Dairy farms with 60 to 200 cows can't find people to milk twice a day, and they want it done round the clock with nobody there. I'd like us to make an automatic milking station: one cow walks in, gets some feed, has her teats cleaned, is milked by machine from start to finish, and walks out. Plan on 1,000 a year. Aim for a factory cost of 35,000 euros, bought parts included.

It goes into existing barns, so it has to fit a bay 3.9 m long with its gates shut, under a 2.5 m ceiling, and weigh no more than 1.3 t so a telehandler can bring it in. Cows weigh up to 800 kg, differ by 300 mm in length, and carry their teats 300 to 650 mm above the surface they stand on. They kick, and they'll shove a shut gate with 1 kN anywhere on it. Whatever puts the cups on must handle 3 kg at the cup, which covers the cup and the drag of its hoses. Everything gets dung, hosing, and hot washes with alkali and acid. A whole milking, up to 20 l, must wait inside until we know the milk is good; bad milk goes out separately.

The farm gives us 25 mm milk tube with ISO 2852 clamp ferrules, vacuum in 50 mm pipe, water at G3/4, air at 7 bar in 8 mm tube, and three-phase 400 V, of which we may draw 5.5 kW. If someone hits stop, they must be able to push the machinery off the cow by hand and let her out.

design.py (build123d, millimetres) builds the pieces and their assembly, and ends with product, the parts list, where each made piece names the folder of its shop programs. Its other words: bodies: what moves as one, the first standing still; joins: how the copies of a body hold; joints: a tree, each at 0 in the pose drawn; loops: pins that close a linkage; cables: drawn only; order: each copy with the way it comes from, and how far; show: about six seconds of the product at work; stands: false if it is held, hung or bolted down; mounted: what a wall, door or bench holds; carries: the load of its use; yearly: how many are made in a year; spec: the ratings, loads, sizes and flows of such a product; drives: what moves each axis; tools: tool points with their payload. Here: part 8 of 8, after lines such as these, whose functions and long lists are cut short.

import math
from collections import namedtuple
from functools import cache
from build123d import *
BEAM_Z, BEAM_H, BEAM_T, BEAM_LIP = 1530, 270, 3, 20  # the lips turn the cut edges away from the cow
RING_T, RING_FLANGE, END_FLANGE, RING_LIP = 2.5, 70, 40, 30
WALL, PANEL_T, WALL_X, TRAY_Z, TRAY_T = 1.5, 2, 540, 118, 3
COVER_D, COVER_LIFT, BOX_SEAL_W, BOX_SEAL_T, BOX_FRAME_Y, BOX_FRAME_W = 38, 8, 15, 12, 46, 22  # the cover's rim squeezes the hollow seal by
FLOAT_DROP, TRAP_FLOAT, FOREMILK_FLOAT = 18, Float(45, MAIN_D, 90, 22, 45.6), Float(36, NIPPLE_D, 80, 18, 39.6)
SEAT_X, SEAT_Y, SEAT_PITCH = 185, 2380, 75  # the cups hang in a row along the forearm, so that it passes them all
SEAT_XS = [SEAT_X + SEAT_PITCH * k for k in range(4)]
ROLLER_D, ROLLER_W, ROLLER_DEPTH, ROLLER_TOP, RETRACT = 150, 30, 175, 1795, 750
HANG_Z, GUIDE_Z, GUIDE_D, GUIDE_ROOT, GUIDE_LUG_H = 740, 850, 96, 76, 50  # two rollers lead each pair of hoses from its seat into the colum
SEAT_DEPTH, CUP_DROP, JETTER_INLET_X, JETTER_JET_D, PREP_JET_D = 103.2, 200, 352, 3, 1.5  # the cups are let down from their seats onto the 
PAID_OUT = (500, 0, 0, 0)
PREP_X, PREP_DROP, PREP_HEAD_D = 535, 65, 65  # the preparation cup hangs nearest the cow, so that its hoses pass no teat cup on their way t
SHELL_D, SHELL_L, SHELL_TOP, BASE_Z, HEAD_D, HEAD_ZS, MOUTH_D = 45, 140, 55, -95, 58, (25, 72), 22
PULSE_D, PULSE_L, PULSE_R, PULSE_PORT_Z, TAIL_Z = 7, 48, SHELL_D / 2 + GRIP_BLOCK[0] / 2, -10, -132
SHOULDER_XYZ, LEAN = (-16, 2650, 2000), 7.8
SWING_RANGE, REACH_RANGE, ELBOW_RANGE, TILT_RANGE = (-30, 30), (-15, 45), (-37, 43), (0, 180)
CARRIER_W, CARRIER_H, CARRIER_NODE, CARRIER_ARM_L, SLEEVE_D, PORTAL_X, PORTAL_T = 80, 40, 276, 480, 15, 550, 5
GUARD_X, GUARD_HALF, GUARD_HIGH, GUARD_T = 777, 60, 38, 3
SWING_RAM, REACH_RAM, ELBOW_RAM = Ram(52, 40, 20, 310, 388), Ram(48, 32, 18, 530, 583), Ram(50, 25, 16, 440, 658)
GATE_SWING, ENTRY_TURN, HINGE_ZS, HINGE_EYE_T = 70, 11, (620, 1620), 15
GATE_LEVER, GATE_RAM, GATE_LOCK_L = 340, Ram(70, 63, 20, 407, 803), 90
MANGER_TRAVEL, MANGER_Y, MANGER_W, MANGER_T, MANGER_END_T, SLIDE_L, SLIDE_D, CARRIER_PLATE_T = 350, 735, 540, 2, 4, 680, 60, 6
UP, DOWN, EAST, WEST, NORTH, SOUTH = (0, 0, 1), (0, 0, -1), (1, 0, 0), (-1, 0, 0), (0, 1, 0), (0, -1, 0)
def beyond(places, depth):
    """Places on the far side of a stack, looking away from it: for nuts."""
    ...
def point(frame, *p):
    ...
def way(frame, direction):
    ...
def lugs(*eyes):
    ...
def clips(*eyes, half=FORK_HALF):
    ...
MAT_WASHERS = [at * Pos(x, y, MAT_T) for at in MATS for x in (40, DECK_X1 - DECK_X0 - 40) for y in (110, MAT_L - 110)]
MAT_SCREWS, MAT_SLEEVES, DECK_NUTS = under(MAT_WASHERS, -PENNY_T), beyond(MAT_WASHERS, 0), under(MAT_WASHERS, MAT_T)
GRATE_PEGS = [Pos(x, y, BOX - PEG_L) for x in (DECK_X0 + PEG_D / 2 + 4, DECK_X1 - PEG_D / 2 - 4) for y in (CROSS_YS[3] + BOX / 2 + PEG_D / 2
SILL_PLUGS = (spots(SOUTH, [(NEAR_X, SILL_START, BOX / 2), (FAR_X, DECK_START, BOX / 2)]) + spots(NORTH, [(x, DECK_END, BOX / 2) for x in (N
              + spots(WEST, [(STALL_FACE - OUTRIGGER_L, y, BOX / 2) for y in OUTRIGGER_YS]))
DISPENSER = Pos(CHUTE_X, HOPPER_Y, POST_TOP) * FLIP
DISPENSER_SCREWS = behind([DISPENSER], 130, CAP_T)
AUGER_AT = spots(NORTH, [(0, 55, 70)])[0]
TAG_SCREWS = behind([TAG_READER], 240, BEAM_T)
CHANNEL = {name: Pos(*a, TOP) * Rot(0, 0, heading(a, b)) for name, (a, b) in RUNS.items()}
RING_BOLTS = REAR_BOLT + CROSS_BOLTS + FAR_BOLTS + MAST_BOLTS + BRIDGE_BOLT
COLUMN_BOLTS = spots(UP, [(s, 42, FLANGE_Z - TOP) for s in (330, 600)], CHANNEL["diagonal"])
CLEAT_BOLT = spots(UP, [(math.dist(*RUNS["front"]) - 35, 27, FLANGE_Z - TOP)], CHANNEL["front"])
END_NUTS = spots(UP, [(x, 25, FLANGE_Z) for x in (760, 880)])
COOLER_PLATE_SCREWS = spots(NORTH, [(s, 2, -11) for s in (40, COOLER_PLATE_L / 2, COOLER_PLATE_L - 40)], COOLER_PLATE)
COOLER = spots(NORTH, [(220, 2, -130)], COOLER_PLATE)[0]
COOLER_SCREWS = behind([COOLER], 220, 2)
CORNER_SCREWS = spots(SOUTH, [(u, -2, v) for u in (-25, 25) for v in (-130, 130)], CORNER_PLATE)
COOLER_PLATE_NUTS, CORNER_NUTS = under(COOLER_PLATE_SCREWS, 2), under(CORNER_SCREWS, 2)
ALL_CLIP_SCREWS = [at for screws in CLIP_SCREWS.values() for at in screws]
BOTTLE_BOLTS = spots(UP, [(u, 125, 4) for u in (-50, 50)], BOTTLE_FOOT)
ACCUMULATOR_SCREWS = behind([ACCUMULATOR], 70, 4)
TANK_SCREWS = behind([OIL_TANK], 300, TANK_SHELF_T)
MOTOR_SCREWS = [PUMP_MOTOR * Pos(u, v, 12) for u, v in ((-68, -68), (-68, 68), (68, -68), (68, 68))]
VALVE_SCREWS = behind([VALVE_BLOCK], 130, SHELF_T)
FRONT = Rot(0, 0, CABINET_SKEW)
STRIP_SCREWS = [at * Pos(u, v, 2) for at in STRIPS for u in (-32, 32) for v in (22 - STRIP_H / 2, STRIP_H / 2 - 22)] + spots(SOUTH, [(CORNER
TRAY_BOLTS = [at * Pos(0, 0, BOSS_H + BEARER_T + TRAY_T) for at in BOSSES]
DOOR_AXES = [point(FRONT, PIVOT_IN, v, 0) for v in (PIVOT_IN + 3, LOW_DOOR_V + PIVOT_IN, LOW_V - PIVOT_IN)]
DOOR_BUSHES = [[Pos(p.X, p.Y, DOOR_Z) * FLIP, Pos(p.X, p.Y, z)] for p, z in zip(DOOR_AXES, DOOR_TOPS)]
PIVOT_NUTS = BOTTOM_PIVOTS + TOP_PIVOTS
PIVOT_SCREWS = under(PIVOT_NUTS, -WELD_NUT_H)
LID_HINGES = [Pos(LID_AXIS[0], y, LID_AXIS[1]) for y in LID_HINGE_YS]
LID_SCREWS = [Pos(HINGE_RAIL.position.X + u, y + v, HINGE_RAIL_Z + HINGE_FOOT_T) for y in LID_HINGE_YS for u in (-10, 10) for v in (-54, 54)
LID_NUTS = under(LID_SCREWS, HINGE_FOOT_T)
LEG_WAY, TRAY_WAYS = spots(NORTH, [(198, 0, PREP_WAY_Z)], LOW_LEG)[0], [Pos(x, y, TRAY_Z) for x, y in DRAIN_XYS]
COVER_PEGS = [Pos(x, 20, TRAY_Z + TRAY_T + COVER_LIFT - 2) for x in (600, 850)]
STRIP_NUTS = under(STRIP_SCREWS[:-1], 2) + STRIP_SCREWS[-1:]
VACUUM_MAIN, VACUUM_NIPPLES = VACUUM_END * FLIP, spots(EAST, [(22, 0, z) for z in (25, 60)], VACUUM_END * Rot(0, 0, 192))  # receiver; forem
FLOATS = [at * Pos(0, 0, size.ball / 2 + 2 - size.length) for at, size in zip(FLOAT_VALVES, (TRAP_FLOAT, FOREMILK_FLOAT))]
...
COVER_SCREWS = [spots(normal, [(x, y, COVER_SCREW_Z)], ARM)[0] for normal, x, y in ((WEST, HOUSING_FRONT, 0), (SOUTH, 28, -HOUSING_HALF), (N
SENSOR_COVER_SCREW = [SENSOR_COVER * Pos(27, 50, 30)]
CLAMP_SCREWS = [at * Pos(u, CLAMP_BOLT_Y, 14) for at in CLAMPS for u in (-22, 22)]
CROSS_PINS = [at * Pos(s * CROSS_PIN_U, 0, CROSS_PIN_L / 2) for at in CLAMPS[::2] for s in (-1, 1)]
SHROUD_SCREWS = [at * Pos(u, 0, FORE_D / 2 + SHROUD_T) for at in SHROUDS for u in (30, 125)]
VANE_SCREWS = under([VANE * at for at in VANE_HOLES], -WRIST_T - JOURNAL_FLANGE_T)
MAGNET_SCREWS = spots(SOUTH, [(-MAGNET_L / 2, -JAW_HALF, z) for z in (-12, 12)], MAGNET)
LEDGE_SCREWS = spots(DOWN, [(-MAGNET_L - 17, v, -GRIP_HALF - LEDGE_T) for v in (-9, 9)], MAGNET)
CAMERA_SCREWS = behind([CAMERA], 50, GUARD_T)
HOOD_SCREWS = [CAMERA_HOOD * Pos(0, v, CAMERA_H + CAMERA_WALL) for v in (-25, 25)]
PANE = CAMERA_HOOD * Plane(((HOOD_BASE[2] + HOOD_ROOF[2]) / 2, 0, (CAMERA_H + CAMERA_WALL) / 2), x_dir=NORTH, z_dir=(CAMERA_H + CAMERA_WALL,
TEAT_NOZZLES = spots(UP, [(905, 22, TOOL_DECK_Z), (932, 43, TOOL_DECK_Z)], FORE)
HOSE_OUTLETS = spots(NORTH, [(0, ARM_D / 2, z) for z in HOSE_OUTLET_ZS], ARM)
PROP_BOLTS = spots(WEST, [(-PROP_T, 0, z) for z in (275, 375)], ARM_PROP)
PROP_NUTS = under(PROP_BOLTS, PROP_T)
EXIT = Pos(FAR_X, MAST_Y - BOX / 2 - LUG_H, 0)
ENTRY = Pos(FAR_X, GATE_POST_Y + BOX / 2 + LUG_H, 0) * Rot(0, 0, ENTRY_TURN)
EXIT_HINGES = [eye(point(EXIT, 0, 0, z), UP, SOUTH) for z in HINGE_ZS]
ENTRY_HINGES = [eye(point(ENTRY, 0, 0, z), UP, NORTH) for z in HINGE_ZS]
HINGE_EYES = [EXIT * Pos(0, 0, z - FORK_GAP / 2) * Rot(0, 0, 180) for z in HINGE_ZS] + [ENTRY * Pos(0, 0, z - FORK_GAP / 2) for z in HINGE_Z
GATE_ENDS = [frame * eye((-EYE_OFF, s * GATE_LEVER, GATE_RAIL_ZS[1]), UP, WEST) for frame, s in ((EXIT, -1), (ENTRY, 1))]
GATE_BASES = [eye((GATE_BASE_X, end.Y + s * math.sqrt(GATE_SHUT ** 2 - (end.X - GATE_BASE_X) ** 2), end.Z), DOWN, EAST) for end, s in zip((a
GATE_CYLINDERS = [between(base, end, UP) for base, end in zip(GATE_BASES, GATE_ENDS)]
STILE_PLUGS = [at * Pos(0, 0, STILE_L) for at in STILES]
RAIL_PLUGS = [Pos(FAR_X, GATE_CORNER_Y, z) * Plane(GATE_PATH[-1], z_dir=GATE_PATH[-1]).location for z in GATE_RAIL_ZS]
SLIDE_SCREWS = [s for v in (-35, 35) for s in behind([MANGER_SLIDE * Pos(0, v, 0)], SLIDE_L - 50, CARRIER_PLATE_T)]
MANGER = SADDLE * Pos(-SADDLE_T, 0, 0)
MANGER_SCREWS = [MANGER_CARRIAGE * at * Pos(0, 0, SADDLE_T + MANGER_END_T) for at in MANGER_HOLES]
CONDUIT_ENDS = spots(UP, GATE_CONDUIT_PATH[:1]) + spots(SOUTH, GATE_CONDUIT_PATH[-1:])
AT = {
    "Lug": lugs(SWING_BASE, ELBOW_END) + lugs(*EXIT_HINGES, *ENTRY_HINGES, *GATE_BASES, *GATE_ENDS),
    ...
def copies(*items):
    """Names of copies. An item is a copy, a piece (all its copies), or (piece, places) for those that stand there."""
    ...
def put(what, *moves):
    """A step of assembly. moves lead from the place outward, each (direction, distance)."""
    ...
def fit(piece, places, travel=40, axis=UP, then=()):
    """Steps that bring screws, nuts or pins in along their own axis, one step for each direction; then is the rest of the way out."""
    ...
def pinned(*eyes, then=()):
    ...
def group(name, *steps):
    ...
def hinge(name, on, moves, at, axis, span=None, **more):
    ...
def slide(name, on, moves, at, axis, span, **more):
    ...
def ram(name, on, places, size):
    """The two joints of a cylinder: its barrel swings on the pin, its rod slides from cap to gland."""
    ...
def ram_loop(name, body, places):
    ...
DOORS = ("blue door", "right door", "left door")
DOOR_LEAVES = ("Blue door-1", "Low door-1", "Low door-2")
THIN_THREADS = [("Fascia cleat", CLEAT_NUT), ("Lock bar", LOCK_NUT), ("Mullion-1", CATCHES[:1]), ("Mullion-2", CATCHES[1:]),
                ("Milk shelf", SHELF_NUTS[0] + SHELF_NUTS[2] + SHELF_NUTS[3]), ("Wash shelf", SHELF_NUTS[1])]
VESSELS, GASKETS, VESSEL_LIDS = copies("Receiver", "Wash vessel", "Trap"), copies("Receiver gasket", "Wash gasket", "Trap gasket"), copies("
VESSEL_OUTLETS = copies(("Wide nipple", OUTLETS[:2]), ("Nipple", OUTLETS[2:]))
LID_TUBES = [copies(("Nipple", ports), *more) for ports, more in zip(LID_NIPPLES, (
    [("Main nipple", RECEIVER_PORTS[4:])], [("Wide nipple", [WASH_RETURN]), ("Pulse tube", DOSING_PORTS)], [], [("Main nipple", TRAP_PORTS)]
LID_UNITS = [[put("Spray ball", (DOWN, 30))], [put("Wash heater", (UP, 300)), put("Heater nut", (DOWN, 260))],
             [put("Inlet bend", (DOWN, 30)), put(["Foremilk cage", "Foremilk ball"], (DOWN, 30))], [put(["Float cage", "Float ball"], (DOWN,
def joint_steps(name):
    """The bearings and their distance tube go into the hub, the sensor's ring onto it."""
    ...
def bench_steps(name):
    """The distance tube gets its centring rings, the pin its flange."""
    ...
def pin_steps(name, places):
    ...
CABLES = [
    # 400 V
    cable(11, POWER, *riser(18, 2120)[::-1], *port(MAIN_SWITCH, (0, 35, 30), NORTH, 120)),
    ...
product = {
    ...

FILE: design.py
    "joints": [
        hinge("feed", "frame", "auger", (DISPENSER * AUGER_AT).position, way(DISPENSER * AUGER_AT, UP)),
        # Each door is held shut by its magnet, not by the hand that swings it; it has no stop of its own, and opens until it meets what stands beside it
        *[hinge(door, "frame", door, at, axis, [0, swing], holds_by="hand") for door, at, axis, swing in zip(DOORS, DOOR_AXES, (UP, UP, DOWN), (230, 155, 195))],
        hinge("lid", "frame", "lid", LID_HINGES[0].position, NORTH, [0, 59], holds_by=["Hinge base-1", "Hinge leaf-1"]),
        *[slide(f"retractor {k}", "frame", f"carriage {k}", at.position, DOWN, [-out, RETRACT - out]) for k, (at, out) in enumerate(zip(CARRIAGES, PAID_OUT), 1)],
        *[hinge(f"roller {k}", f"carriage {k}", f"roller {k}", at.position, COLUMN_RIGHT) for k, at in enumerate(ROLLERS, 1)],
        *[hinge(f"guide {k}", "frame", f"guide {k}", at.position, way(at, UP)) for k, at in enumerate(GUIDE_ROLLERS, 1)],
        slide("retractor 5", "frame", "carriage 5", PREP_CARRIAGE.position, NORTH, [0, RETRACT]),
        hinge("roller 5", "carriage 5", "roller 5", PREP_ROLLERS[0].position, EAST), *[hinge(f"prep guide {k}", "frame", f"prep guide {k}", at.position, way(at, UP)) for k, at in enumerate(PREP_ROLLERS[1:], 1)],
        *[slide(name, "frame", name, at.position, UP, [0, size.lift], holds_by="load") for name, at, size in zip(("float", "foremilk float"), FLOATS, (TRAP_FLOAT, FOREMILK_FLOAT))],
        # A cup hangs on its hoses, which pay out twice the retractor's stroke as the arm carries it off; its range here is only the plumb drop onto its jetter
        *[{**hinge(f"cup {k}", "frame", f"cup {k}", (x, SEAT_Y, HANG_Z), DOWN, [0, CUP_DROP]), "type": "cord"} for k, x in enumerate(SEAT_XS[1:], 2)],
        {**hinge("prep cup", "frame", "prep cup", point(PREP_RUN, 0, 0, PREP_AXLE_Z), DOWN, [0, PREP_DROP]), "type": "cord"},
        hinge("swing", "frame", "cradle", SHOULDER_XYZ, EAST, SWING_RANGE),
        hinge("reach", "cradle", "upper arm", SHOULDER_XYZ, NORTH, [a - LEAN for a in REACH_RANGE]),
        hinge("elbow", "upper arm", "forearm", ELBOW.position, NORTH, ELBOW_RANGE),
        hinge("tilt", "forearm", "gripper", WRIST.position, way(WRIST, WEST), TILT_RANGE),
        *ram("swing", "frame", SWING_CYLINDER, SWING_RAM), *ram("reach", "cradle", REACH_CYLINDER, REACH_RAM), *ram("elbow", "upper arm", ELBOW_CYLINDER, ELBOW_RAM),
        hinge("exit gate", "frame", "exit gate", EXIT.position, UP, [0, GATE_SWING]), hinge("entry gate", "frame", "entry gate", ENTRY.position, DOWN, [0, GATE_SWING]),
        *ram("exit gate", "frame", GATE_CYLINDERS[0], GATE_RAM), *ram("entry gate", "frame", GATE_CYLINDERS[1], GATE_RAM),
        slide("manger", "exit gate", "manger", MANGER.position, NORTH, [0, MANGER_TRAVEL]),
    ],
    "loops": [
        ram_loop("swing", "cradle", SWING_CYLINDER), ram_loop("reach", "upper arm", REACH_CYLINDER), ram_loop("elbow", "forearm", ELBOW_CYLINDER),
        ram_loop("exit gate", "exit gate", GATE_CYLINDERS[0]), ram_loop("entry gate", "entry gate", GATE_CYLINDERS[1]),
    ],
    "drives": [
        {"joint": "feed", "by": ["Feed dispenser-1", "Feed auger-1"], "rated": 4, "peak": 8, "speed": 360},
        # At take-off a retractor draws in 3 m of hose a second, so the cup swings home 110 or more above the kerb; from the last reed switch on, its other valve brakes it
        *[{"joint": f"retractor {k}", "by": [f"Retractor-{k}", f"Carriage-{k}"], "rated": 120, "peak": 185, "speed": 1500} for k in (1, 2, 3, 4, 5)],
        # Reducing valves set the peaks, to cap and rod side: swing 44 and 58 bar, reach 29 and 43, elbow 32 and 54. There are no brakes: the load-holding valves on the cylinders' ports
        # bear 1.3 times each link's weight, so after a stop the arm stays where it is, and yields to a hand or a hoof
        {"joint": "swing", "by": ["Swing barrel-1", "Swing rod-1"], "rated": 800, "peak": 1100, "speed": 30},
        {"joint": "reach", "by": ["Reach barrel-1", "Reach rod-1"], "rated": 1000, "peak": 1200, "speed": 30},
        {"joint": "elbow", "by": ["Elbow barrel-1", "Elbow rod-1"], "rated": 250, "peak": 350, "speed": 45},
        {"joint": "tilt", "by": ["Vane case-1", "Vane shaft-1"], "rated": 10, "peak": 11, "speed": 180},
        # A gate's piston rests on the cylinder's cap when it is shut; the rod lock and the air then hold 1700 N m against the cow
        *[{"joint": f"{gate} gate", "by": [f"Gate barrel-{k}", f"Gate rod-{k}"], "rated": 250, "peak": 600, "speed": 30, "brake": True} for k, gate in ((1, "exit"), (2, "entry"))],
        {"joint": "manger", "by": ["Manger slide-1", "Manger carriage-1"], "rated": 500, "peak": 750, "speed": 100, "brake": True},
    ],
    "order": [
        # Every screw of the arm, the retractors and the manger is set with medium thread locker, and stainless threads elsewhere with food-grade paste
        # The stall is welded in place
        put("Near sill"), put(["Cross sill", "Joist"], (UP, 100)), put("Far sill", (EAST, 100)), put("Outrigger", (WEST, 100)), put("Boss", (UP, 50)), put("Bearer", (UP, 50)), put("Anchor tab", (UP, 100)),
        put("Deck plate", (UP, 100)), put("Post", (UP, 100)), put("Kerb", (UP, 100)), put(["Front beam", "Rear beam", "Front rail", "Rear rail", "Front bar", "Rear bar"], (WEST, 150)),
        put(["Far rail", "Tank shelf"], (EAST, 300)), put(["Column post", "Mast cheek"], (WEST, 300)), put("Mast face", (WEST, 300)),
        put(["Post cap", "Mast cap", "Feed bridge"], (UP, 50)), put("Hopper wall-2", (UP, 50)), put("Feed pipe", (UP, 200)), put("Hopper wall-1", (UP, 400)),
        put("Pipe stay", (WEST, 50)), put("Jet pipe", (WEST, 100)), put("Sponge pipe", (SOUTH, 10), (WEST, 100)), put(("Lug", lugs(*EXIT_HINGES)), (EAST, 150)), put(("Lug", lugs(*ENTRY_HINGES)), (EAST, 150)),
        put("Gate pad", (EAST, 150), (UP, 600)), put(("Lug", lugs(*GATE_BASES)), (EAST, 150), (UP, 600)),
        *fit("Sill plug", SILL_PLUGS), *fit("Rivet nut M6", DECK_NUTS + PROP_NUTS), put("Deck mat", (UP, 25), (SOUTH, 2500)), put("Mat sleeve", (UP, 20)), put(("Penny washer", MAT_WASHERS), (UP, 20)), *fit("Button screw M6x20", MAT_SCREWS),
        group("grate", put("Dung grate"), put(("Peg", GRATE_PEGS), (DOWN, 20))), put("@grate", (UP, 40), (NORTH, 900)),
        put("Tag reader", (EAST, 120), (UP, 700)), *fit("Button screw M6x10", TAG_SCREWS),
        put(["Feed dispenser", "Feed auger"], (DOWN, 20), (SOUTH, 800)), *fit("Cap screw M6x20", DISPENSER_SCREWS), group("chute", put("Feed chute"), put("Hose clip", (UP, 40))), put("@chute", (DOWN, 60), (SOUTH, 800)),
        put("Oil tank", (EAST, 500)), *fit("Cap screw M6x12", TANK_SCREWS), put("Pump motor", (WEST, 300), (UP, 600)), *fit("Cap screw M8x25", MOTOR_SCREWS, 450),
        # The cabinets are welded on their tray, fitted out, and bolted to the stall
        *[step for pot, outlet, lid, tubes, units in zip(VESSELS, VESSEL_OUTLETS, VESSEL_LIDS, LID_TUBES, LID_UNITS) for step in (
            group(pot.lower(), put(pot), put(outlet, (DOWN, 20))), group(lid.lower(), put(lid), put(tubes, (UP, 20)), *units))],
        *[group(f"retractor {k}", put([f"Retractor-{k}", f"Carriage-{k}"]), put(f"Hose roller-{k}", (COLUMN_LEFT, 20)), put(f"Roller pin-{k}", (COLUMN_LEFT, 60))) for k in (1, 2, 3, 4)],
        group("retractor 5", put(["Retractor-5", "Carriage-5"]), put("Prep roller-1", (WEST, 20)), put("Prep pin-1", (WEST, 70))),
        group("cabinets", put("Base tray"), *fit("Rivet nut M6", PUMP_NUTS), put("Corner post", (UP, 50)), put("Tall wall", (EAST, 50)), put("Partition", (NORTH, 50)), put("Low wall", (EAST, 50)), put("Milk shelf", (UP, 1600)),
              put("Hinge rail", (UP, 100)), put("Wash shelf", (WEST, 700)), put("Low side", (NORTH, 100)), put("Retractor stay", (UP, 700)), put("End panel", (SOUTH, 50)), put("Mullion", (WEST, 100)), put("Top rail", (WEST, 100)), put("Fascia cleat", (WEST, 200)),
              put("Top plate", (UP, 50)), put(["Ferrule", "Vacuum stub"], (UP, 120)), put(["Box floor", "Box roof"], (EAST, 50)), put("Box frame", (SOUTH, 100)), put("Lock bar", (EAST, 420)), put("Box shell", (EAST, 420)), put(("Peg", COVER_PEGS), (DOWN, 30)), put("Roof stud", (DOWN, 20), (SOUTH, 100)),
              put("Vacuum cap", (DOWN, 20), (WEST, 700)), put("Main nipple-1", (DOWN, 20), (WEST, 700)), *fit("Nipple", VACUUM_NIPPLES, 20, then=[(DOWN, 120), (WEST, 700)]), *fit("Weld nut", PIVOT_NUTS),
              *fit("Rivet nut M6", [at for _, nuts in THIN_THREADS for at in nuts]), *fit("Rivet nut M5", LID_NUTS), put([("Standoff", BOARD_STANDOFFS), "Earth stud-1"], (NORTH, 20)),
              put(["Vacuum sleeve", "Water valve", "Air fitting"], (UP, 80)), put("Fitting nut", (DOWN, 40), (WEST, 700)), put("Valve nut", (DOWN, 90), (WEST, 700)), put("Door catch", (way(FRONT, WEST), 60)),
              *fit("Wall grommet", AT["Wall grommet"]), *fit("Roof entry", BOX_WAYS), *fit("Wall entry", WALL_ENTRIES), put("Fairlead", (way(LEG_WAY, UP), 40)),
              put(["Milk meter", "Shut off valve", "Pulsator", "Bus hub-1"], (WEST, 250), (UP, 800)), *fit("Button screw M6x10", LOW_WALL_SCREWS),
              put(["Analyser", "Valve island", "Diverter", "Milk filter", "Water block", "Bus hub-2"], (WEST, 700)), *fit("Button screw M6x10", TALL_WALL_SCREWS),
              put("Milk pump", (UP, 10), (NORTH, 320), (UP, 1200)), put(["Wash pump", "Wash valve"], (WEST, 400)), *fit("Cap screw M6x12", PUMP_SCREWS[:2]), *fit("Cap screw M6x12", PUMP_SCREWS[2:], 240, then=[(WEST, 400)]),
              *[step for pot, gasket, lid, bolts, washers, out in zip(VESSELS, GASKETS, VESSEL_LIDS, VESSEL_BOLTS, LID_WASHERS, ([(UP, 900)], [(UP, 340), (WEST, 700)], [(UP, 800)], [(UP, 200), (WEST, 80), (UP, 600)])) for step in (
                  put(f"@{pot.lower()}", *out), put(gasket, *out), put(("Washer M6", washers), (UP, 20)), put(f"@{lid.lower()}", *out), *fit("Cap screw M6x16", bolts))],
              put("Vacuum valve", (WEST, 100), (UP, 600)), *fit("Button screw M6x10", VACUUM_VALVE_SCREWS),
              put(["Dosing pump", "Spray pump", "Spray valve"], (SOUTH, 100), (WEST, 400)), *fit("Button screw M6x10", DOSING_SCREWS), put("@retractor 5", (UP, 60), (NORTH, 10), (UP, 640), (WEST, 500)), *fit("Cap screw M5x12", PREP_RETRACTOR_SCREWS, 20),
              *fit("Probe grommet", PROBES), put("Level probe", (UP, 900)), put("Wash probe", (UP, 260), (WEST, 700)), *fit("Drain valve", DRAIN_VALVES, 30),
              put("Din rail", (SOUTH, 100), (WEST, 19), (SOUTH, 200)), *fit("Button screw M6x10", RAIL_SCREWS), *fit("Nut M6", RAIL_NUTS), *fit("Nut M6", EARTH_NUTS[:1]),
              put(["Computer", "IO board"], (SOUTH, 250)), *fit("Button screw M6x10", COMPUTER_SCREWS), *fit("Cap screw M3x6", BOARD_SCREWS),
              *fit("Rivet nut M5", STRIP_NUTS), put("Strip plate", (SOUTH, 20)), *fit("Button screw M5x8", STRIP_SCREWS)),
        put("@cabinets", (WEST, 1000)), *fit("Bolt M8x20", TRAY_BOLTS),
        # Cups
        *[group(f"cup {k}", put(f"Cup shell-{k}"), put(f"Cup block-{k}", (way(at, WEST), 20)), put(f"Pulse tube-{k}", (way(at, DOWN), 80)), put(f"Cup base-{k}", (way(at, DOWN), 30)),
                put(f"Cup foot-{k}", (way(at, DOWN), 60)), put(f"Liner-{k}", (way(at, UP), 170)), put(f"Milk nipple-{k}", (way(at, UP), 210)),
                put(f"Hose end-{k}", (way(at, DOWN), 40)), put(f"Crimp ring-{k}", (way(at, DOWN), 40))) for k, at in enumerate(CUPS, 1)],
        group("prep cup", put("Prep band"), put("Prep block", (NORTH, 20)), put("Prep shell", (way(PREP_CUP, UP), 140)), put("Prep base", (way(PREP_CUP, DOWN), 40)), put("Pulse tube-5", (way(PREP_CUP, DOWN), 40)),
              put("Prep sleeve", (way(PREP_CUP, UP), 140)), put("Prep head", (way(PREP_CUP, UP), 40))),
        # The column is built on the bench and stayed against its post
        *[group(f"guide {k}", put(f"Guide roller-{k}"), *fit("Roller pin", [at], 60)) for k, at in enumerate(GUIDE_PINS, 1)],
        group("jetter pipe", put("Jetter pipe"), *fit("Jetter cap", JETTER_CAPS), *fit("Nipple", JETTER_NIPPLES)),
        group("prep seat", put("Prep seat"), put("Seat sleeve", (UP, 30))),
        group("column back", put("Column back"), *fit("Rivet nut M5", BACK_NUTS)),
        group("column", put("Column hood"), put(["Mid shelf", "Column roof", "Screen bracket"], (COLUMN_BACK, 300)), put("Column cheek", (DOWN, 50)),
              put(["Hose comb", "Seat shelf", "Drip tray"], (COLUMN_BACK, 300)), put("Prep lug", (NORTH, 200)), put("Prep ledge", (NORTH, 200)), put(("Guide lug", GUIDE_LUGS), (COLUMN_BACK, 300)), put("Prep stud", (DOWN, 20), (COLUMN_BACK, 400)),
              put("@jetter pipe", (DOWN, 60)), put("Shield wire", (COLUMN_FRONT, 150)), put("Column apron", (COLUMN_FRONT, 150)),
              put("Guard loop", (COLUMN_LEFT, 50)), put("Guard bar", (COLUMN_FRONT, 100)), put("Guard stay", (COLUMN_FRONT, 100)), *fit("Rivet nut M6", ROOF_NUTS + DRIP_NUTS), put("Roof grommet", (UP, 40)),
              put("Bezel", (COLUMN_FRONT, 20)), put("Screen", (COLUMN_FRONT, 80)), *fit("Cap screw M4x10", SCREEN_SCREWS), put("Button plate", (COLUMN_FRONT, 20)),
              put(["Stop button-1", ("Push button", BEZEL_BUTTONS[1:])], (COLUMN_FRONT, 60)), *fit("Button nut", BEZEL_NUTS), put("Guard switch", (COLUMN_LEFT, 150)), *fit("Button screw M5x8", SWITCH_SCREWS),
              *[put(f"@retractor {k}", (COLUMN_BACK, 200)) for k in (1, 2, 3, 4)], *fit("Cap screw M5x12", RETRACTOR_SCREWS, 20, then=[(COLUMN_BACK, 400)]),
              put("@column back", (COLUMN_BACK, 50)), *fit("Button screw M5x8", BACK_SCREWS),
              put("Splash shield", (UP, 2), (COLUMN_RIGHT, 45), (COLUMN_BACK, 185), (UP, 45), (COLUMN_BACK, 140), (NORTH, 400)), *fit("Penny washer", SHIELD_WASHERS), *fit("Button screw M6x16", SHIELD_SCREWS),
              put("Splash flap", (COLUMN_FRONT, 150)), put("Flap sleeve", (COLUMN_FRONT, 150)), *fit("Penny washer", FLAP_WASHERS), *fit("Bolt M6x12", FLAP_BOLTS), *fit("Comb grommet", COMB_WAYS),
              *[put(f"@guide {k}", (way(at, UP), 15), (way(HOSE_RUNS[(k - 1) // 2][0], EAST), 500)) for k, at in enumerate(GUIDE_PINS, 1)],
              put("Prep roller-2", (COLUMN_BACK, 400)), put("Prep pin-2", (DOWN, 70)), put("Prep roller-3", (way(PREP_RUN, NORTH), 200)), *fit("Prep pin", PREP_PINS[2:], 70),
              put("Seat bar", (NORTH, 200)), *fit("Cap screw M6x16", SEAT_SCREWS), *fit("Spray nozzle", RINSE_NOZZLES), *fit("Thin nut M6", beyond(RINSE_NOZZLES, TRAY_T)),
              put("@prep seat", (DOWN, 30)), *fit("Cap screw M6x25", PREP_SEAT_SCREWS), put(["Jetter", "Prep jetter"], (UP, 40))),
        *fit("Rivet nut M6", STAY_NUTS), put("@column", (WEST, 900)), *fit("Bolt M6x10", STAY_BOLTS), put("@prep cup", (DOWN, 40), (NORTH, 500), (WEST, 900)), *[put(f"@cup {k}", (DOWN, 60), (NORTH, 500), (WEST, 900)) for k in (2, 3, 4)],
        # Keypad and sponge
        group("keypad back", put("Keypad back"), put("Keypad seal", (WEST, 20)), *fit("Cable gland", KEYPAD_GLANDS), put("Gland nut", (WEST, 20))),
        group("keypad", put("Keypad box"), put("Keypad spacer", (EAST, 50)), put(("Standoff", KEY_STANDOFFS), (WEST, 20)), put("Keypad face", (WEST, 20)), put("Key mat", (EAST, 60)), put("Key board", (EAST, 60)), *fit("Cap screw M3x6", KEY_SCREWS),
              put(["Stop button-2", "Blanking plug", ("Push button", KEYPAD_BUTTONS[1:])], (WEST, 60)), *fit("Button nut", KEYPAD_NUTS), put("@keypad back", (EAST, 40))),
        put("@keypad", (WEST, 100)), *fit("Cap screw M5x50", KEYPAD_SCREWS, 60), *fit("Nut M5", RAIL_SIDE_NUTS, 100),
        put("Duct stud", (WEST, 30)), *fit("Outlet grommet", [RAIL_WAY], 100), put("Rail duct", (EAST, 100)), *fit("Nut M6", DUCT_NUTS, 100),
        *fit("Rivet nut M5", SPONGE_NUTS), put("Sponge arm", (DOWN, 40), (WEST, 200)), *fit("Button screw M5x8", SPONGE_SCREWS), put("Sponge", (WEST, 100)), put("Jet nozzle", (way(JET_NOZZLE, UP), 23), (WEST, 100)), put("Sponge nozzle", (SOUTH, 23), (DOWN, 25), (WEST, 200)),
        # The overhead frame is welded and coated, fitted out, and lowered onto the posts
        group("cooler", put("Cooler plate"), put("Oil cooler", (way(COOLER, UP), 50)), *fit("Button screw M6x10", COOLER_SCREWS)),
        group("accumulator", put("Bottle bracket"), put("Accumulator", (UP, 320)), *fit("Cap screw M6x12", ACCUMULATOR_SCREWS)),

        group("overhead frame", put("Rear shelf"), put(("Lug", lugs(SWING_BASE)), (DOWN, 60)), put("Chamfer fascia", (way(CHANNEL["chamfer"], SOUTH), 200)), put("Rear fascia", (NORTH, 200)),
              put("Nose fascia", (WEST, 200)), put("Front shelf", (EAST, 300)), put("Diagonal member", (way(CHANNEL["diagonal"], SOUTH), 200)), put("Cross member", (SOUTH, 200)),
              put("Far rear fascia", (way(CHANNEL["far rear"], SOUTH), 200)), put("Front fascia", (WEST, 200)), put("Far front fascia", (SOUTH, 200)), put("Cable duct", (SOUTH, 200)), put("End fascia", (SOUTH, 200)), put("Cabinet fascia", (SOUTH, 200)),
              *fit("Rivet nut M5", CORNER_NUTS, 12, then=[(WEST, 100), (UP, 350)]), *fit("Rivet nut M5", COOLER_PLATE_NUTS + ALL_CLIP_SCREWS), *fit("Button screw M5x8", ALL_CLIP_SCREWS),
              put("Corner plate", (SOUTH, 3), (WEST, 100), (UP, 350)), *fit("Button screw M5x8", CORNER_SCREWS),
              put("@cooler", (way(COOLER, UP), 30), (UP, 300)), *fit("Button screw M5x8", COOLER_PLATE_SCREWS),
              put("Valve block", (SOUTH, 30), (UP, 200)), *fit("Cap screw M6x16", VALVE_SCREWS),
              put("@accumulator", (SOUTH, 100), (UP, 400)), *fit("Bolt M8x20", BOTTLE_BOLTS, 350), *fit("Nut M8", beyond(BOTTLE_BOLTS, 4 + RING_T))),
        put("@overhead frame", (UP, 500)), *fit("Bolt M10x16", RING_BOLTS, 350), *fit("Bolt M6x10", COLUMN_BOLTS + CLEAT_BOLT, 350), *fit("Nut M6", END_NUTS, 350),
        # The arm is built on the bench, from the tool up
        group("gripper", put("Gripper"), put("Wrist bush", (way(WRIST, WEST), 30))),
        group("tool", put("Tool guard"), put("Tool root plate", (UP, 100)), put("Wrist plate", (DOWN, 100)), put("Tool deck", (UP, 20)), put("Tool tube", (WEST, 20)), put("Camera", (UP, 20)), *fit("Button screw M4x10", CAMERA_SCREWS),
              put("Camera hood", (UP, 80)), *fit("Button screw M4x10", HOOD_SCREWS), put("Camera pane", (way(PANE, UP), 50)), *fit("Spray nozzle", TEAT_NOZZLES), *fit("Thin nut M6", beyond(TEAT_NOZZLES, GUARD_T), 80),
              put(["Vane case", "Vane shaft"], (DOWN, 100)), put("Wrist journal", (way(WRIST, EAST), 60)), *fit("Button screw M5x20", VANE_SCREWS), put("@gripper", (way(WRIST, EAST), 60)), put("Set screw M6x12", (UP, 100)),
              put("Gripper magnet", (EAST, 40)), *fit("Button screw M4x35", MAGNET_SCREWS, 36), put("Gripper ledge", (DOWN, 30)), *fit("Button screw M4x8", LEDGE_SCREWS),
              put("Tool shroud-1", (SOUTH, 70)), put("Tool shroud-2", (NORTH, 70)), *fit("Button screw M5x8", SHROUD_SCREWS)),
        group("forearm tube", put("Forearm tube"), put(("Lug", lugs(ELBOW_END)), (UP, 20))),
        *bench_steps("Elbow"), *bench_steps("Reach"),
        group("forearm", put("Forearm yoke"), put("Elbow hub", (NORTH, 260)), put(["Elbow stub", "Conduit"], (EAST, 50)), *joint_steps("Elbow"), *fit("Elbow seal", ELBOW_STACK["seals"], 20),
              *[step for k, tube, clamp in ((0, "@forearm tube", "Elbow clamp"), (1, "@tool", "Tool clamp")) for step in (
                  put(f"Forearm spigot-{k + 1}", (EAST, 100)), put(tube, (EAST, 100)), put(f"{clamp}-2", (DOWN, 60)), put(f"{clamp}-1", (UP, 120)),
                  *fit("Cross pin", CROSS_PINS[2 * k:2 * k + 2], 70), *fit("Cap screw M6x25", CLAMP_SCREWS[4 * k:4 * k + 4]))]),
        group("crank", put("Crank hub"), put("Crank cheek-1", (WEST, 40)), put("Crank cheek-2", (EAST, 40))),
        group("cradle", put("Reach hub"), put("Swing shaft", (EAST, 20)), put("Hub ear-1", (SOUTH, 60)), put("Hub ear-2", (NORTH, 60)), *joint_steps("Reach"), put(["Pillow block-1", "Pillow ring-1"], (EAST, 430)),
              put("Shaft sleeve-1", (EAST, 370)), put("Swing scale", (EAST, 330)), put("Shaft sleeve-2", (EAST, 330)), put("Key", (UP, 60)), put("@crank", (EAST, 300)), put("Set screw M8x16", (NORTH, 100)),
              put(["Pillow block-2", "Pillow ring-2"], (EAST, 120)), *fit("Set screw M6x6", RING_SCREWS)),
        group("arm", put("Arm tube"), put("Arm rib-2", (ARM_UP, 520)), put("Arm rib-1", (ARM_UP, 420)), put("Head plate", (ARM_UP, 20)), put("Head cheek", (ARM_UP, 20)), put("Arm lug", (ARM_IN, 40)), put("Elbow roof", (ARM_DOWN, 20)), put("Elbow cheek", (ARM_DOWN, 20)),
              put("Elbow floor", (ARM_DOWN, 20)), put("Cover lug", (ARM_OUT, 20)), put("Loop grommet", (ARM_UP, 55), (ARM_OUT, 200)), put("Hose sleeve", (ARM_DOWN, 30)), *fit("Outlet grommet", HOSE_OUTLETS),
              put(["Read head-2", "Read head-3"], (ARM_IN, 120)), *fit("Cap screw M4x14", HEAD_SCREWS[1] + HEAD_SCREWS[2]),
              put("@forearm", (ARM_IN, 150)), *pin_steps("Elbow", ELBOW_STACK), put("@cradle", (ARM_UP, 120)), *pin_steps("Reach", REACH_STACK),
              put("Elbow cover", (ARM_OUT, 150)), *fit("Button screw M5x8", COVER_SCREWS), put("Sensor cover", (NORTH, 40)), *fit("Button screw M5x35", SENSOR_COVER_SCREW),
              put(["Elbow barrel", "Elbow rod"], (EAST, 200)), *pinned(ELBOW_BASE, ELBOW_END)),
        # The carrier goes into the overhead frame, and the arm is hung from it
        group("carrier", put("Bearing plate"), put("Carrier stem", (UP, 20)), put("Carrier arm-1", (SOUTH, 100)), put("Carrier arm-2", (NORTH, 100)), put("Carrier sleeve", (UP, 50)), put("Portal", (EAST, 20)),
              put("Read head-1", (DOWN, 20)), *fit("Cap screw M4x20", HEAD_SCREWS[0])),
        put("@carrier", (UP, 600)), *fit("Bolt M8x50", CARRIER_BOLTS, 60), *fit("Bolt M8x20", PORTAL_BOLTS), *fit("Nut M8", beyond(PORTAL_BOLTS, PORTAL_T + BEAM_T), then=[(EAST, 200), (UP, 800)]),
        put("@arm", (DOWN, 200), (WEST, 1500)), *fit("Washer M12", PILLOW_WASHERS, 200, then=[(NORTH, 260), (WEST, 1000)]), *fit("Bolt M12x35", PILLOW_BOLTS, 200, then=[(NORTH, 260), (WEST, 1000)]),
        group("anchor", put("Anchor back"), put("Anchor sleeve", (WEST, 20)), put("Anchor cheek", (UP, 70))), put("@anchor", (EAST, 250), (UP, 400)), *fit("Cap screw M8x25", ANCHOR_SCREWS, 250, then=[(UP, 400)]),
        put(["Reach barrel", "Reach rod"], (way(REACH_CYLINDER[0], DOWN), 1000)), put("Anchor pin", (NORTH, 90)), *fit("Clip", clips(REACH_BASE, half=ANCHOR_HALF), 30, WEST), *pinned(REACH_END),
        put(["Swing barrel", "Swing rod"], (DOWN, 260), (NORTH, 120), (WEST, 900)), *pinned(SWING_BASE, SWING_END), put("@cup 1", (EAST, 30), (NORTH, 300), (WEST, 1500)),
        # Gates
        group("manger", put("Manger trough"), put("Manger lip", (UP, 50)), put("Manger end-1", (EAST, 20)), put("Manger end-2", (WEST, 20)), put("Manger saddle", (EAST, 20))),
        group("gate conduit", put("Gate conduit"), put("Conduit stay", (SOUTH, 120))),
        group("exit gate", put("Corner upright"), put("Gate rung", (WEST, 20)), put("End upright", (WEST, 20)), put("Gate side rail", (NORTH, 20)), put("Gate rail-1", (DOWN, 40)), put("Gate rail-2", (UP, 40)),
              put("Stile-1", (NORTH, 20)), put("Gate brace", (EAST, 60)), put(("Hinge eye", HINGE_EYES[:2]), (NORTH, 20)), put(("Lug", lugs(GATE_ENDS[0])), (WEST, 700)), put("Slide plate", (WEST, 700)), put("@gate conduit", (WEST, 700)),
              put(("Hinge bush", HINGE_EYES[:2]), (DOWN, 30), (NORTH, 100)), *fit("Outlet grommet", CONDUIT_ENDS, 20), put(["Manger slide", "Manger carriage"], (WEST, 700)), *fit("Bolt M8x20", SLIDE_SCREWS),
              put("Stile plug-1", (UP, 30)), *fit("Rail plug", RAIL_PLUGS), put("@manger", (WEST, 700)), *fit("Bolt M8x20", MANGER_SCREWS)),
        group("entry gate", put("Stile-3"), put("Inner wing rail", (WEST, 20)), put("Stile-4", (WEST, 20)), put("Outer wing rail", (EAST, 20)), put("Stile-5", (EAST, 20)),
              put(["Entry rail", "Entry top rail"], (SOUTH, 50)), put("Stile-2", (SOUTH, 50)), put(("Hinge eye", HINGE_EYES[2:]), (SOUTH, 50)), put(("Lug", lugs(GATE_ENDS[1])), (WEST, 700)),
              put(("Hinge bush", HINGE_EYES[2:]), (DOWN, 30), (SOUTH, 100)), *fit("Stile plug", STILE_PLUGS[1:])),
        put("@exit gate", (SOUTH, 70), (EAST, 1000)), put("@entry gate", (NORTH, 1000)), *pinned(*EXIT_HINGES, *ENTRY_HINGES),
        put(["Gate barrel-1", "Gate rod-1"], (SOUTH, 150), (DOWN, 100), (EAST, 1200)), put(["Gate barrel-2", "Gate rod-2"], (way(ENTRY, NORTH), 70), (DOWN, 100), (NORTH, 220), (EAST, 1200)),
        *pinned(*GATE_BASES, then=[(DOWN, 40), (EAST, 300), (NORTH, 400), (UP, 900)]), *pinned(*GATE_ENDS),
        put("Arm prop", (WEST, 600)), *fit("Bolt M6x10", PROP_BOLTS, 100),
        # Doors, lid and cover
        *[step for door, leaf, bushes in zip(DOORS, DOOR_LEAVES, DOOR_BUSHES) for step in (group(door, put(leaf), *fit("Door bush", bushes)), put(f"@{door}", (way(FRONT, WEST), 200)))],
        *fit("Pivot screw", PIVOT_SCREWS, 25), put(["Hinge base", "Hinge leaf"], (UP, 100), (WEST, 900)), *fit("Button screw M5x12", LID_SCREWS),
        put("Lid", (UP, 100), (WEST, 900)),  # welded to the leaves where it lies; it comes off with them by the screws
        put("Main switch", (WEST, 90), (SOUTH, 250)), *fit("Button screw M5x8", MAIN_SWITCH_SCREWS),
        put(["Motor breaker", "Contactor", "Motor starter", "Feed relay", "Terminal block", "Power supply", "Safety relay", "Network switch"], (SOUTH, 250)),
        group("box cover", put("Box cover"), put("Cover rib", (NORTH, 50)), put("Earth stud-2", (EAST, 20)), *fit("Nut M6", EARTH_NUTS[1:])),
        put("Box seal", (SOUTH, 100)), put("@box cover", (UP, COVER_LIFT - 1), (SOUTH, 100)), put("Cover lock", (SOUTH, 70)),
    ],
    # 400 V 16 A, three phases: inlet - main switch - fused terminals; from there the 24 V supply, and breaker - two safety contactors in series - oil pump's starter 2.6 A,
    #   milk pump's starter 1.9 A and the wash heater's contactor 4.3 A. Earth: terminals - the shell's stud - the cover's stud; motors and heater have their earth cores.
    # 24 V 20 A, always on, 6 A: supply - fused terminals - computer, Ethernet switch (screen and camera, each with its 24 V in the same cable), safety relay and bus terminals.
    #   Bus terminals, 24 V and the computer's CAN, one cable to a plug: tag reader, key board and two hubs. Low hub: four milk meters, four vacuum sensors.
    #   Tall hub: analyser, the valve island's logic, the vacuum sensors of foremilk vessel and vacuum main, the seat sensors of diverter and spray valve; without their word nothing is washed or milked.
    #   The bus ends in 120 ohms on the key board and in the elbow's read head.
    # 24 V through the safety contactors' fourth poles, 12 A: fused terminals - the air valves' coils, feed relay - feed motor 1.7 A (3.3 A at its trip), and four boards, each with CAN. An output bears 0.8 A.
    #   Arm board 4 A: three of six valve coils 0.8 A, dump valve, magnet, cooler fan; oil pressure, oil level and temperature, the tilt's end switches; three encoder heads in a chain on its bus plug.
    #   Milking board 2 A: four shut-off valves, four pulsator channels; the receiver's probe, the retractors' reed switches.
    #   Stall board 1 A: the coils of both starters and the feed relay, the teat spray's pump 0.75 A; a button, the switches of gates and manger.
    #   Wash board 2 A: four water valves, the alkali's pump and the acid's, the heater's contactor, the foremilk vessel's vacuum valve; the wash vessel's probe, the fifth retractor's reed switches.
    # Air valves: 0-3 gates, 4-5 manger, 6-9 retractors up, 10-11 tilt, 12 the manger's brake, 13-14 gate locks, 15-18 retractors down, 19 and 27 fifth retractor out and in, 20-22 diverter,
    #   23 wash pump, 24 drying air, 25 purge, 26 the milk pump's drain, 28 wash valve, 29 spray valve, 30 vacuum valve.
    # Oil: the charging valve keeps the accumulator between 55 and 70 bar and lets the pump idle in between; the computer stops the pump when no cow comes, or the oil is low or hot.
    #   It switches the wash heater off whenever the oil pump and the milk pump both run.
    # Stop: two buttons and the rope switch - safety relay, with its reset button - both contactors. Pumps, heater, auger and all valves are cut, the accumulator is dumped and the magnet lets go;
    #   the arm stands on its load-holding valves, the manger on its brake, and the gates unlock, so that the cow can be let out.
    "cables": CABLES,
    "show": [
        {"move": {"entry gate": 60, "swing": 1.5, "reach": 21, "elbow": -11, "tilt": 180, "retractor 1": -400}, "seconds": 1.2},
        {"move": {"entry gate": 0, "swing": -4.5, "reach": 21.8, "elbow": -11.6, "retractor 1": -475}, "seconds": 0.7},
        {"move": {"manger": 100, "feed": 150, "swing": -4.7, "reach": 21.9, "elbow": -14.3, "retractor 1": -495}, "seconds": 0.4},
        {"move": {"manger": 200, "feed": 300, "swing": -4.5, "reach": 21.8, "elbow": -11.6, "retractor 1": -475}, "seconds": 0.3},
        {"move": {"swing": 1.5, "reach": 21, "elbow": -10, "retractor 1": -400}, "seconds": 0.4},
        {"move": {"swing": 6.5, "reach": -3.5, "elbow": 8, "tilt": 0, "retractor 1": 60}, "seconds": 1.3},
        {"move": {"swing": 7, "elbow": 1.5}, "seconds": 0.6},
        {"move": {"exit gate": 60, "manger": 0, "swing": 1.5, "reach": 21, "elbow": -11, "tilt": 180, "retractor 1": -400}, "seconds": 1.3},
    ],
    "tools": [{"on": "Gripper-1", "at": CUPS[0].position, "payload_kg": 3}],
    "carries": [{"on": copies("Deck mat"), "newtons": 8000}],  # a cow
    "spec": {"grams": 1000000, "volts": 400, "watts": 5500,  # the mass is an estimate
             "hot": {"Wash heater-1": 110},  # its sheath, under water at 85 C
             "flows": [  # the milk is drawn by 45 kPa of vacuum; the ways in hoses and bought valves stand under "cables"
                 {"of": "milk", "bar": 0.45, "in": point(CUPS[1], 0, 0, HEAD_ZS[1] - 4), "out": point(CUPS[1], 0, 0, TAIL_Z + 3), "bore": 10},
                 {"of": "water", "bar": 4, "in": Vector(JET_PATH[0]) + Vector(0, 5, 0), "out": point(JET_NOZZLE, 0, 0, -5), "bore": 8}]},
    "stands": False, "mounted": copies("Anchor tab", "Near sill", "Far sill"),
}
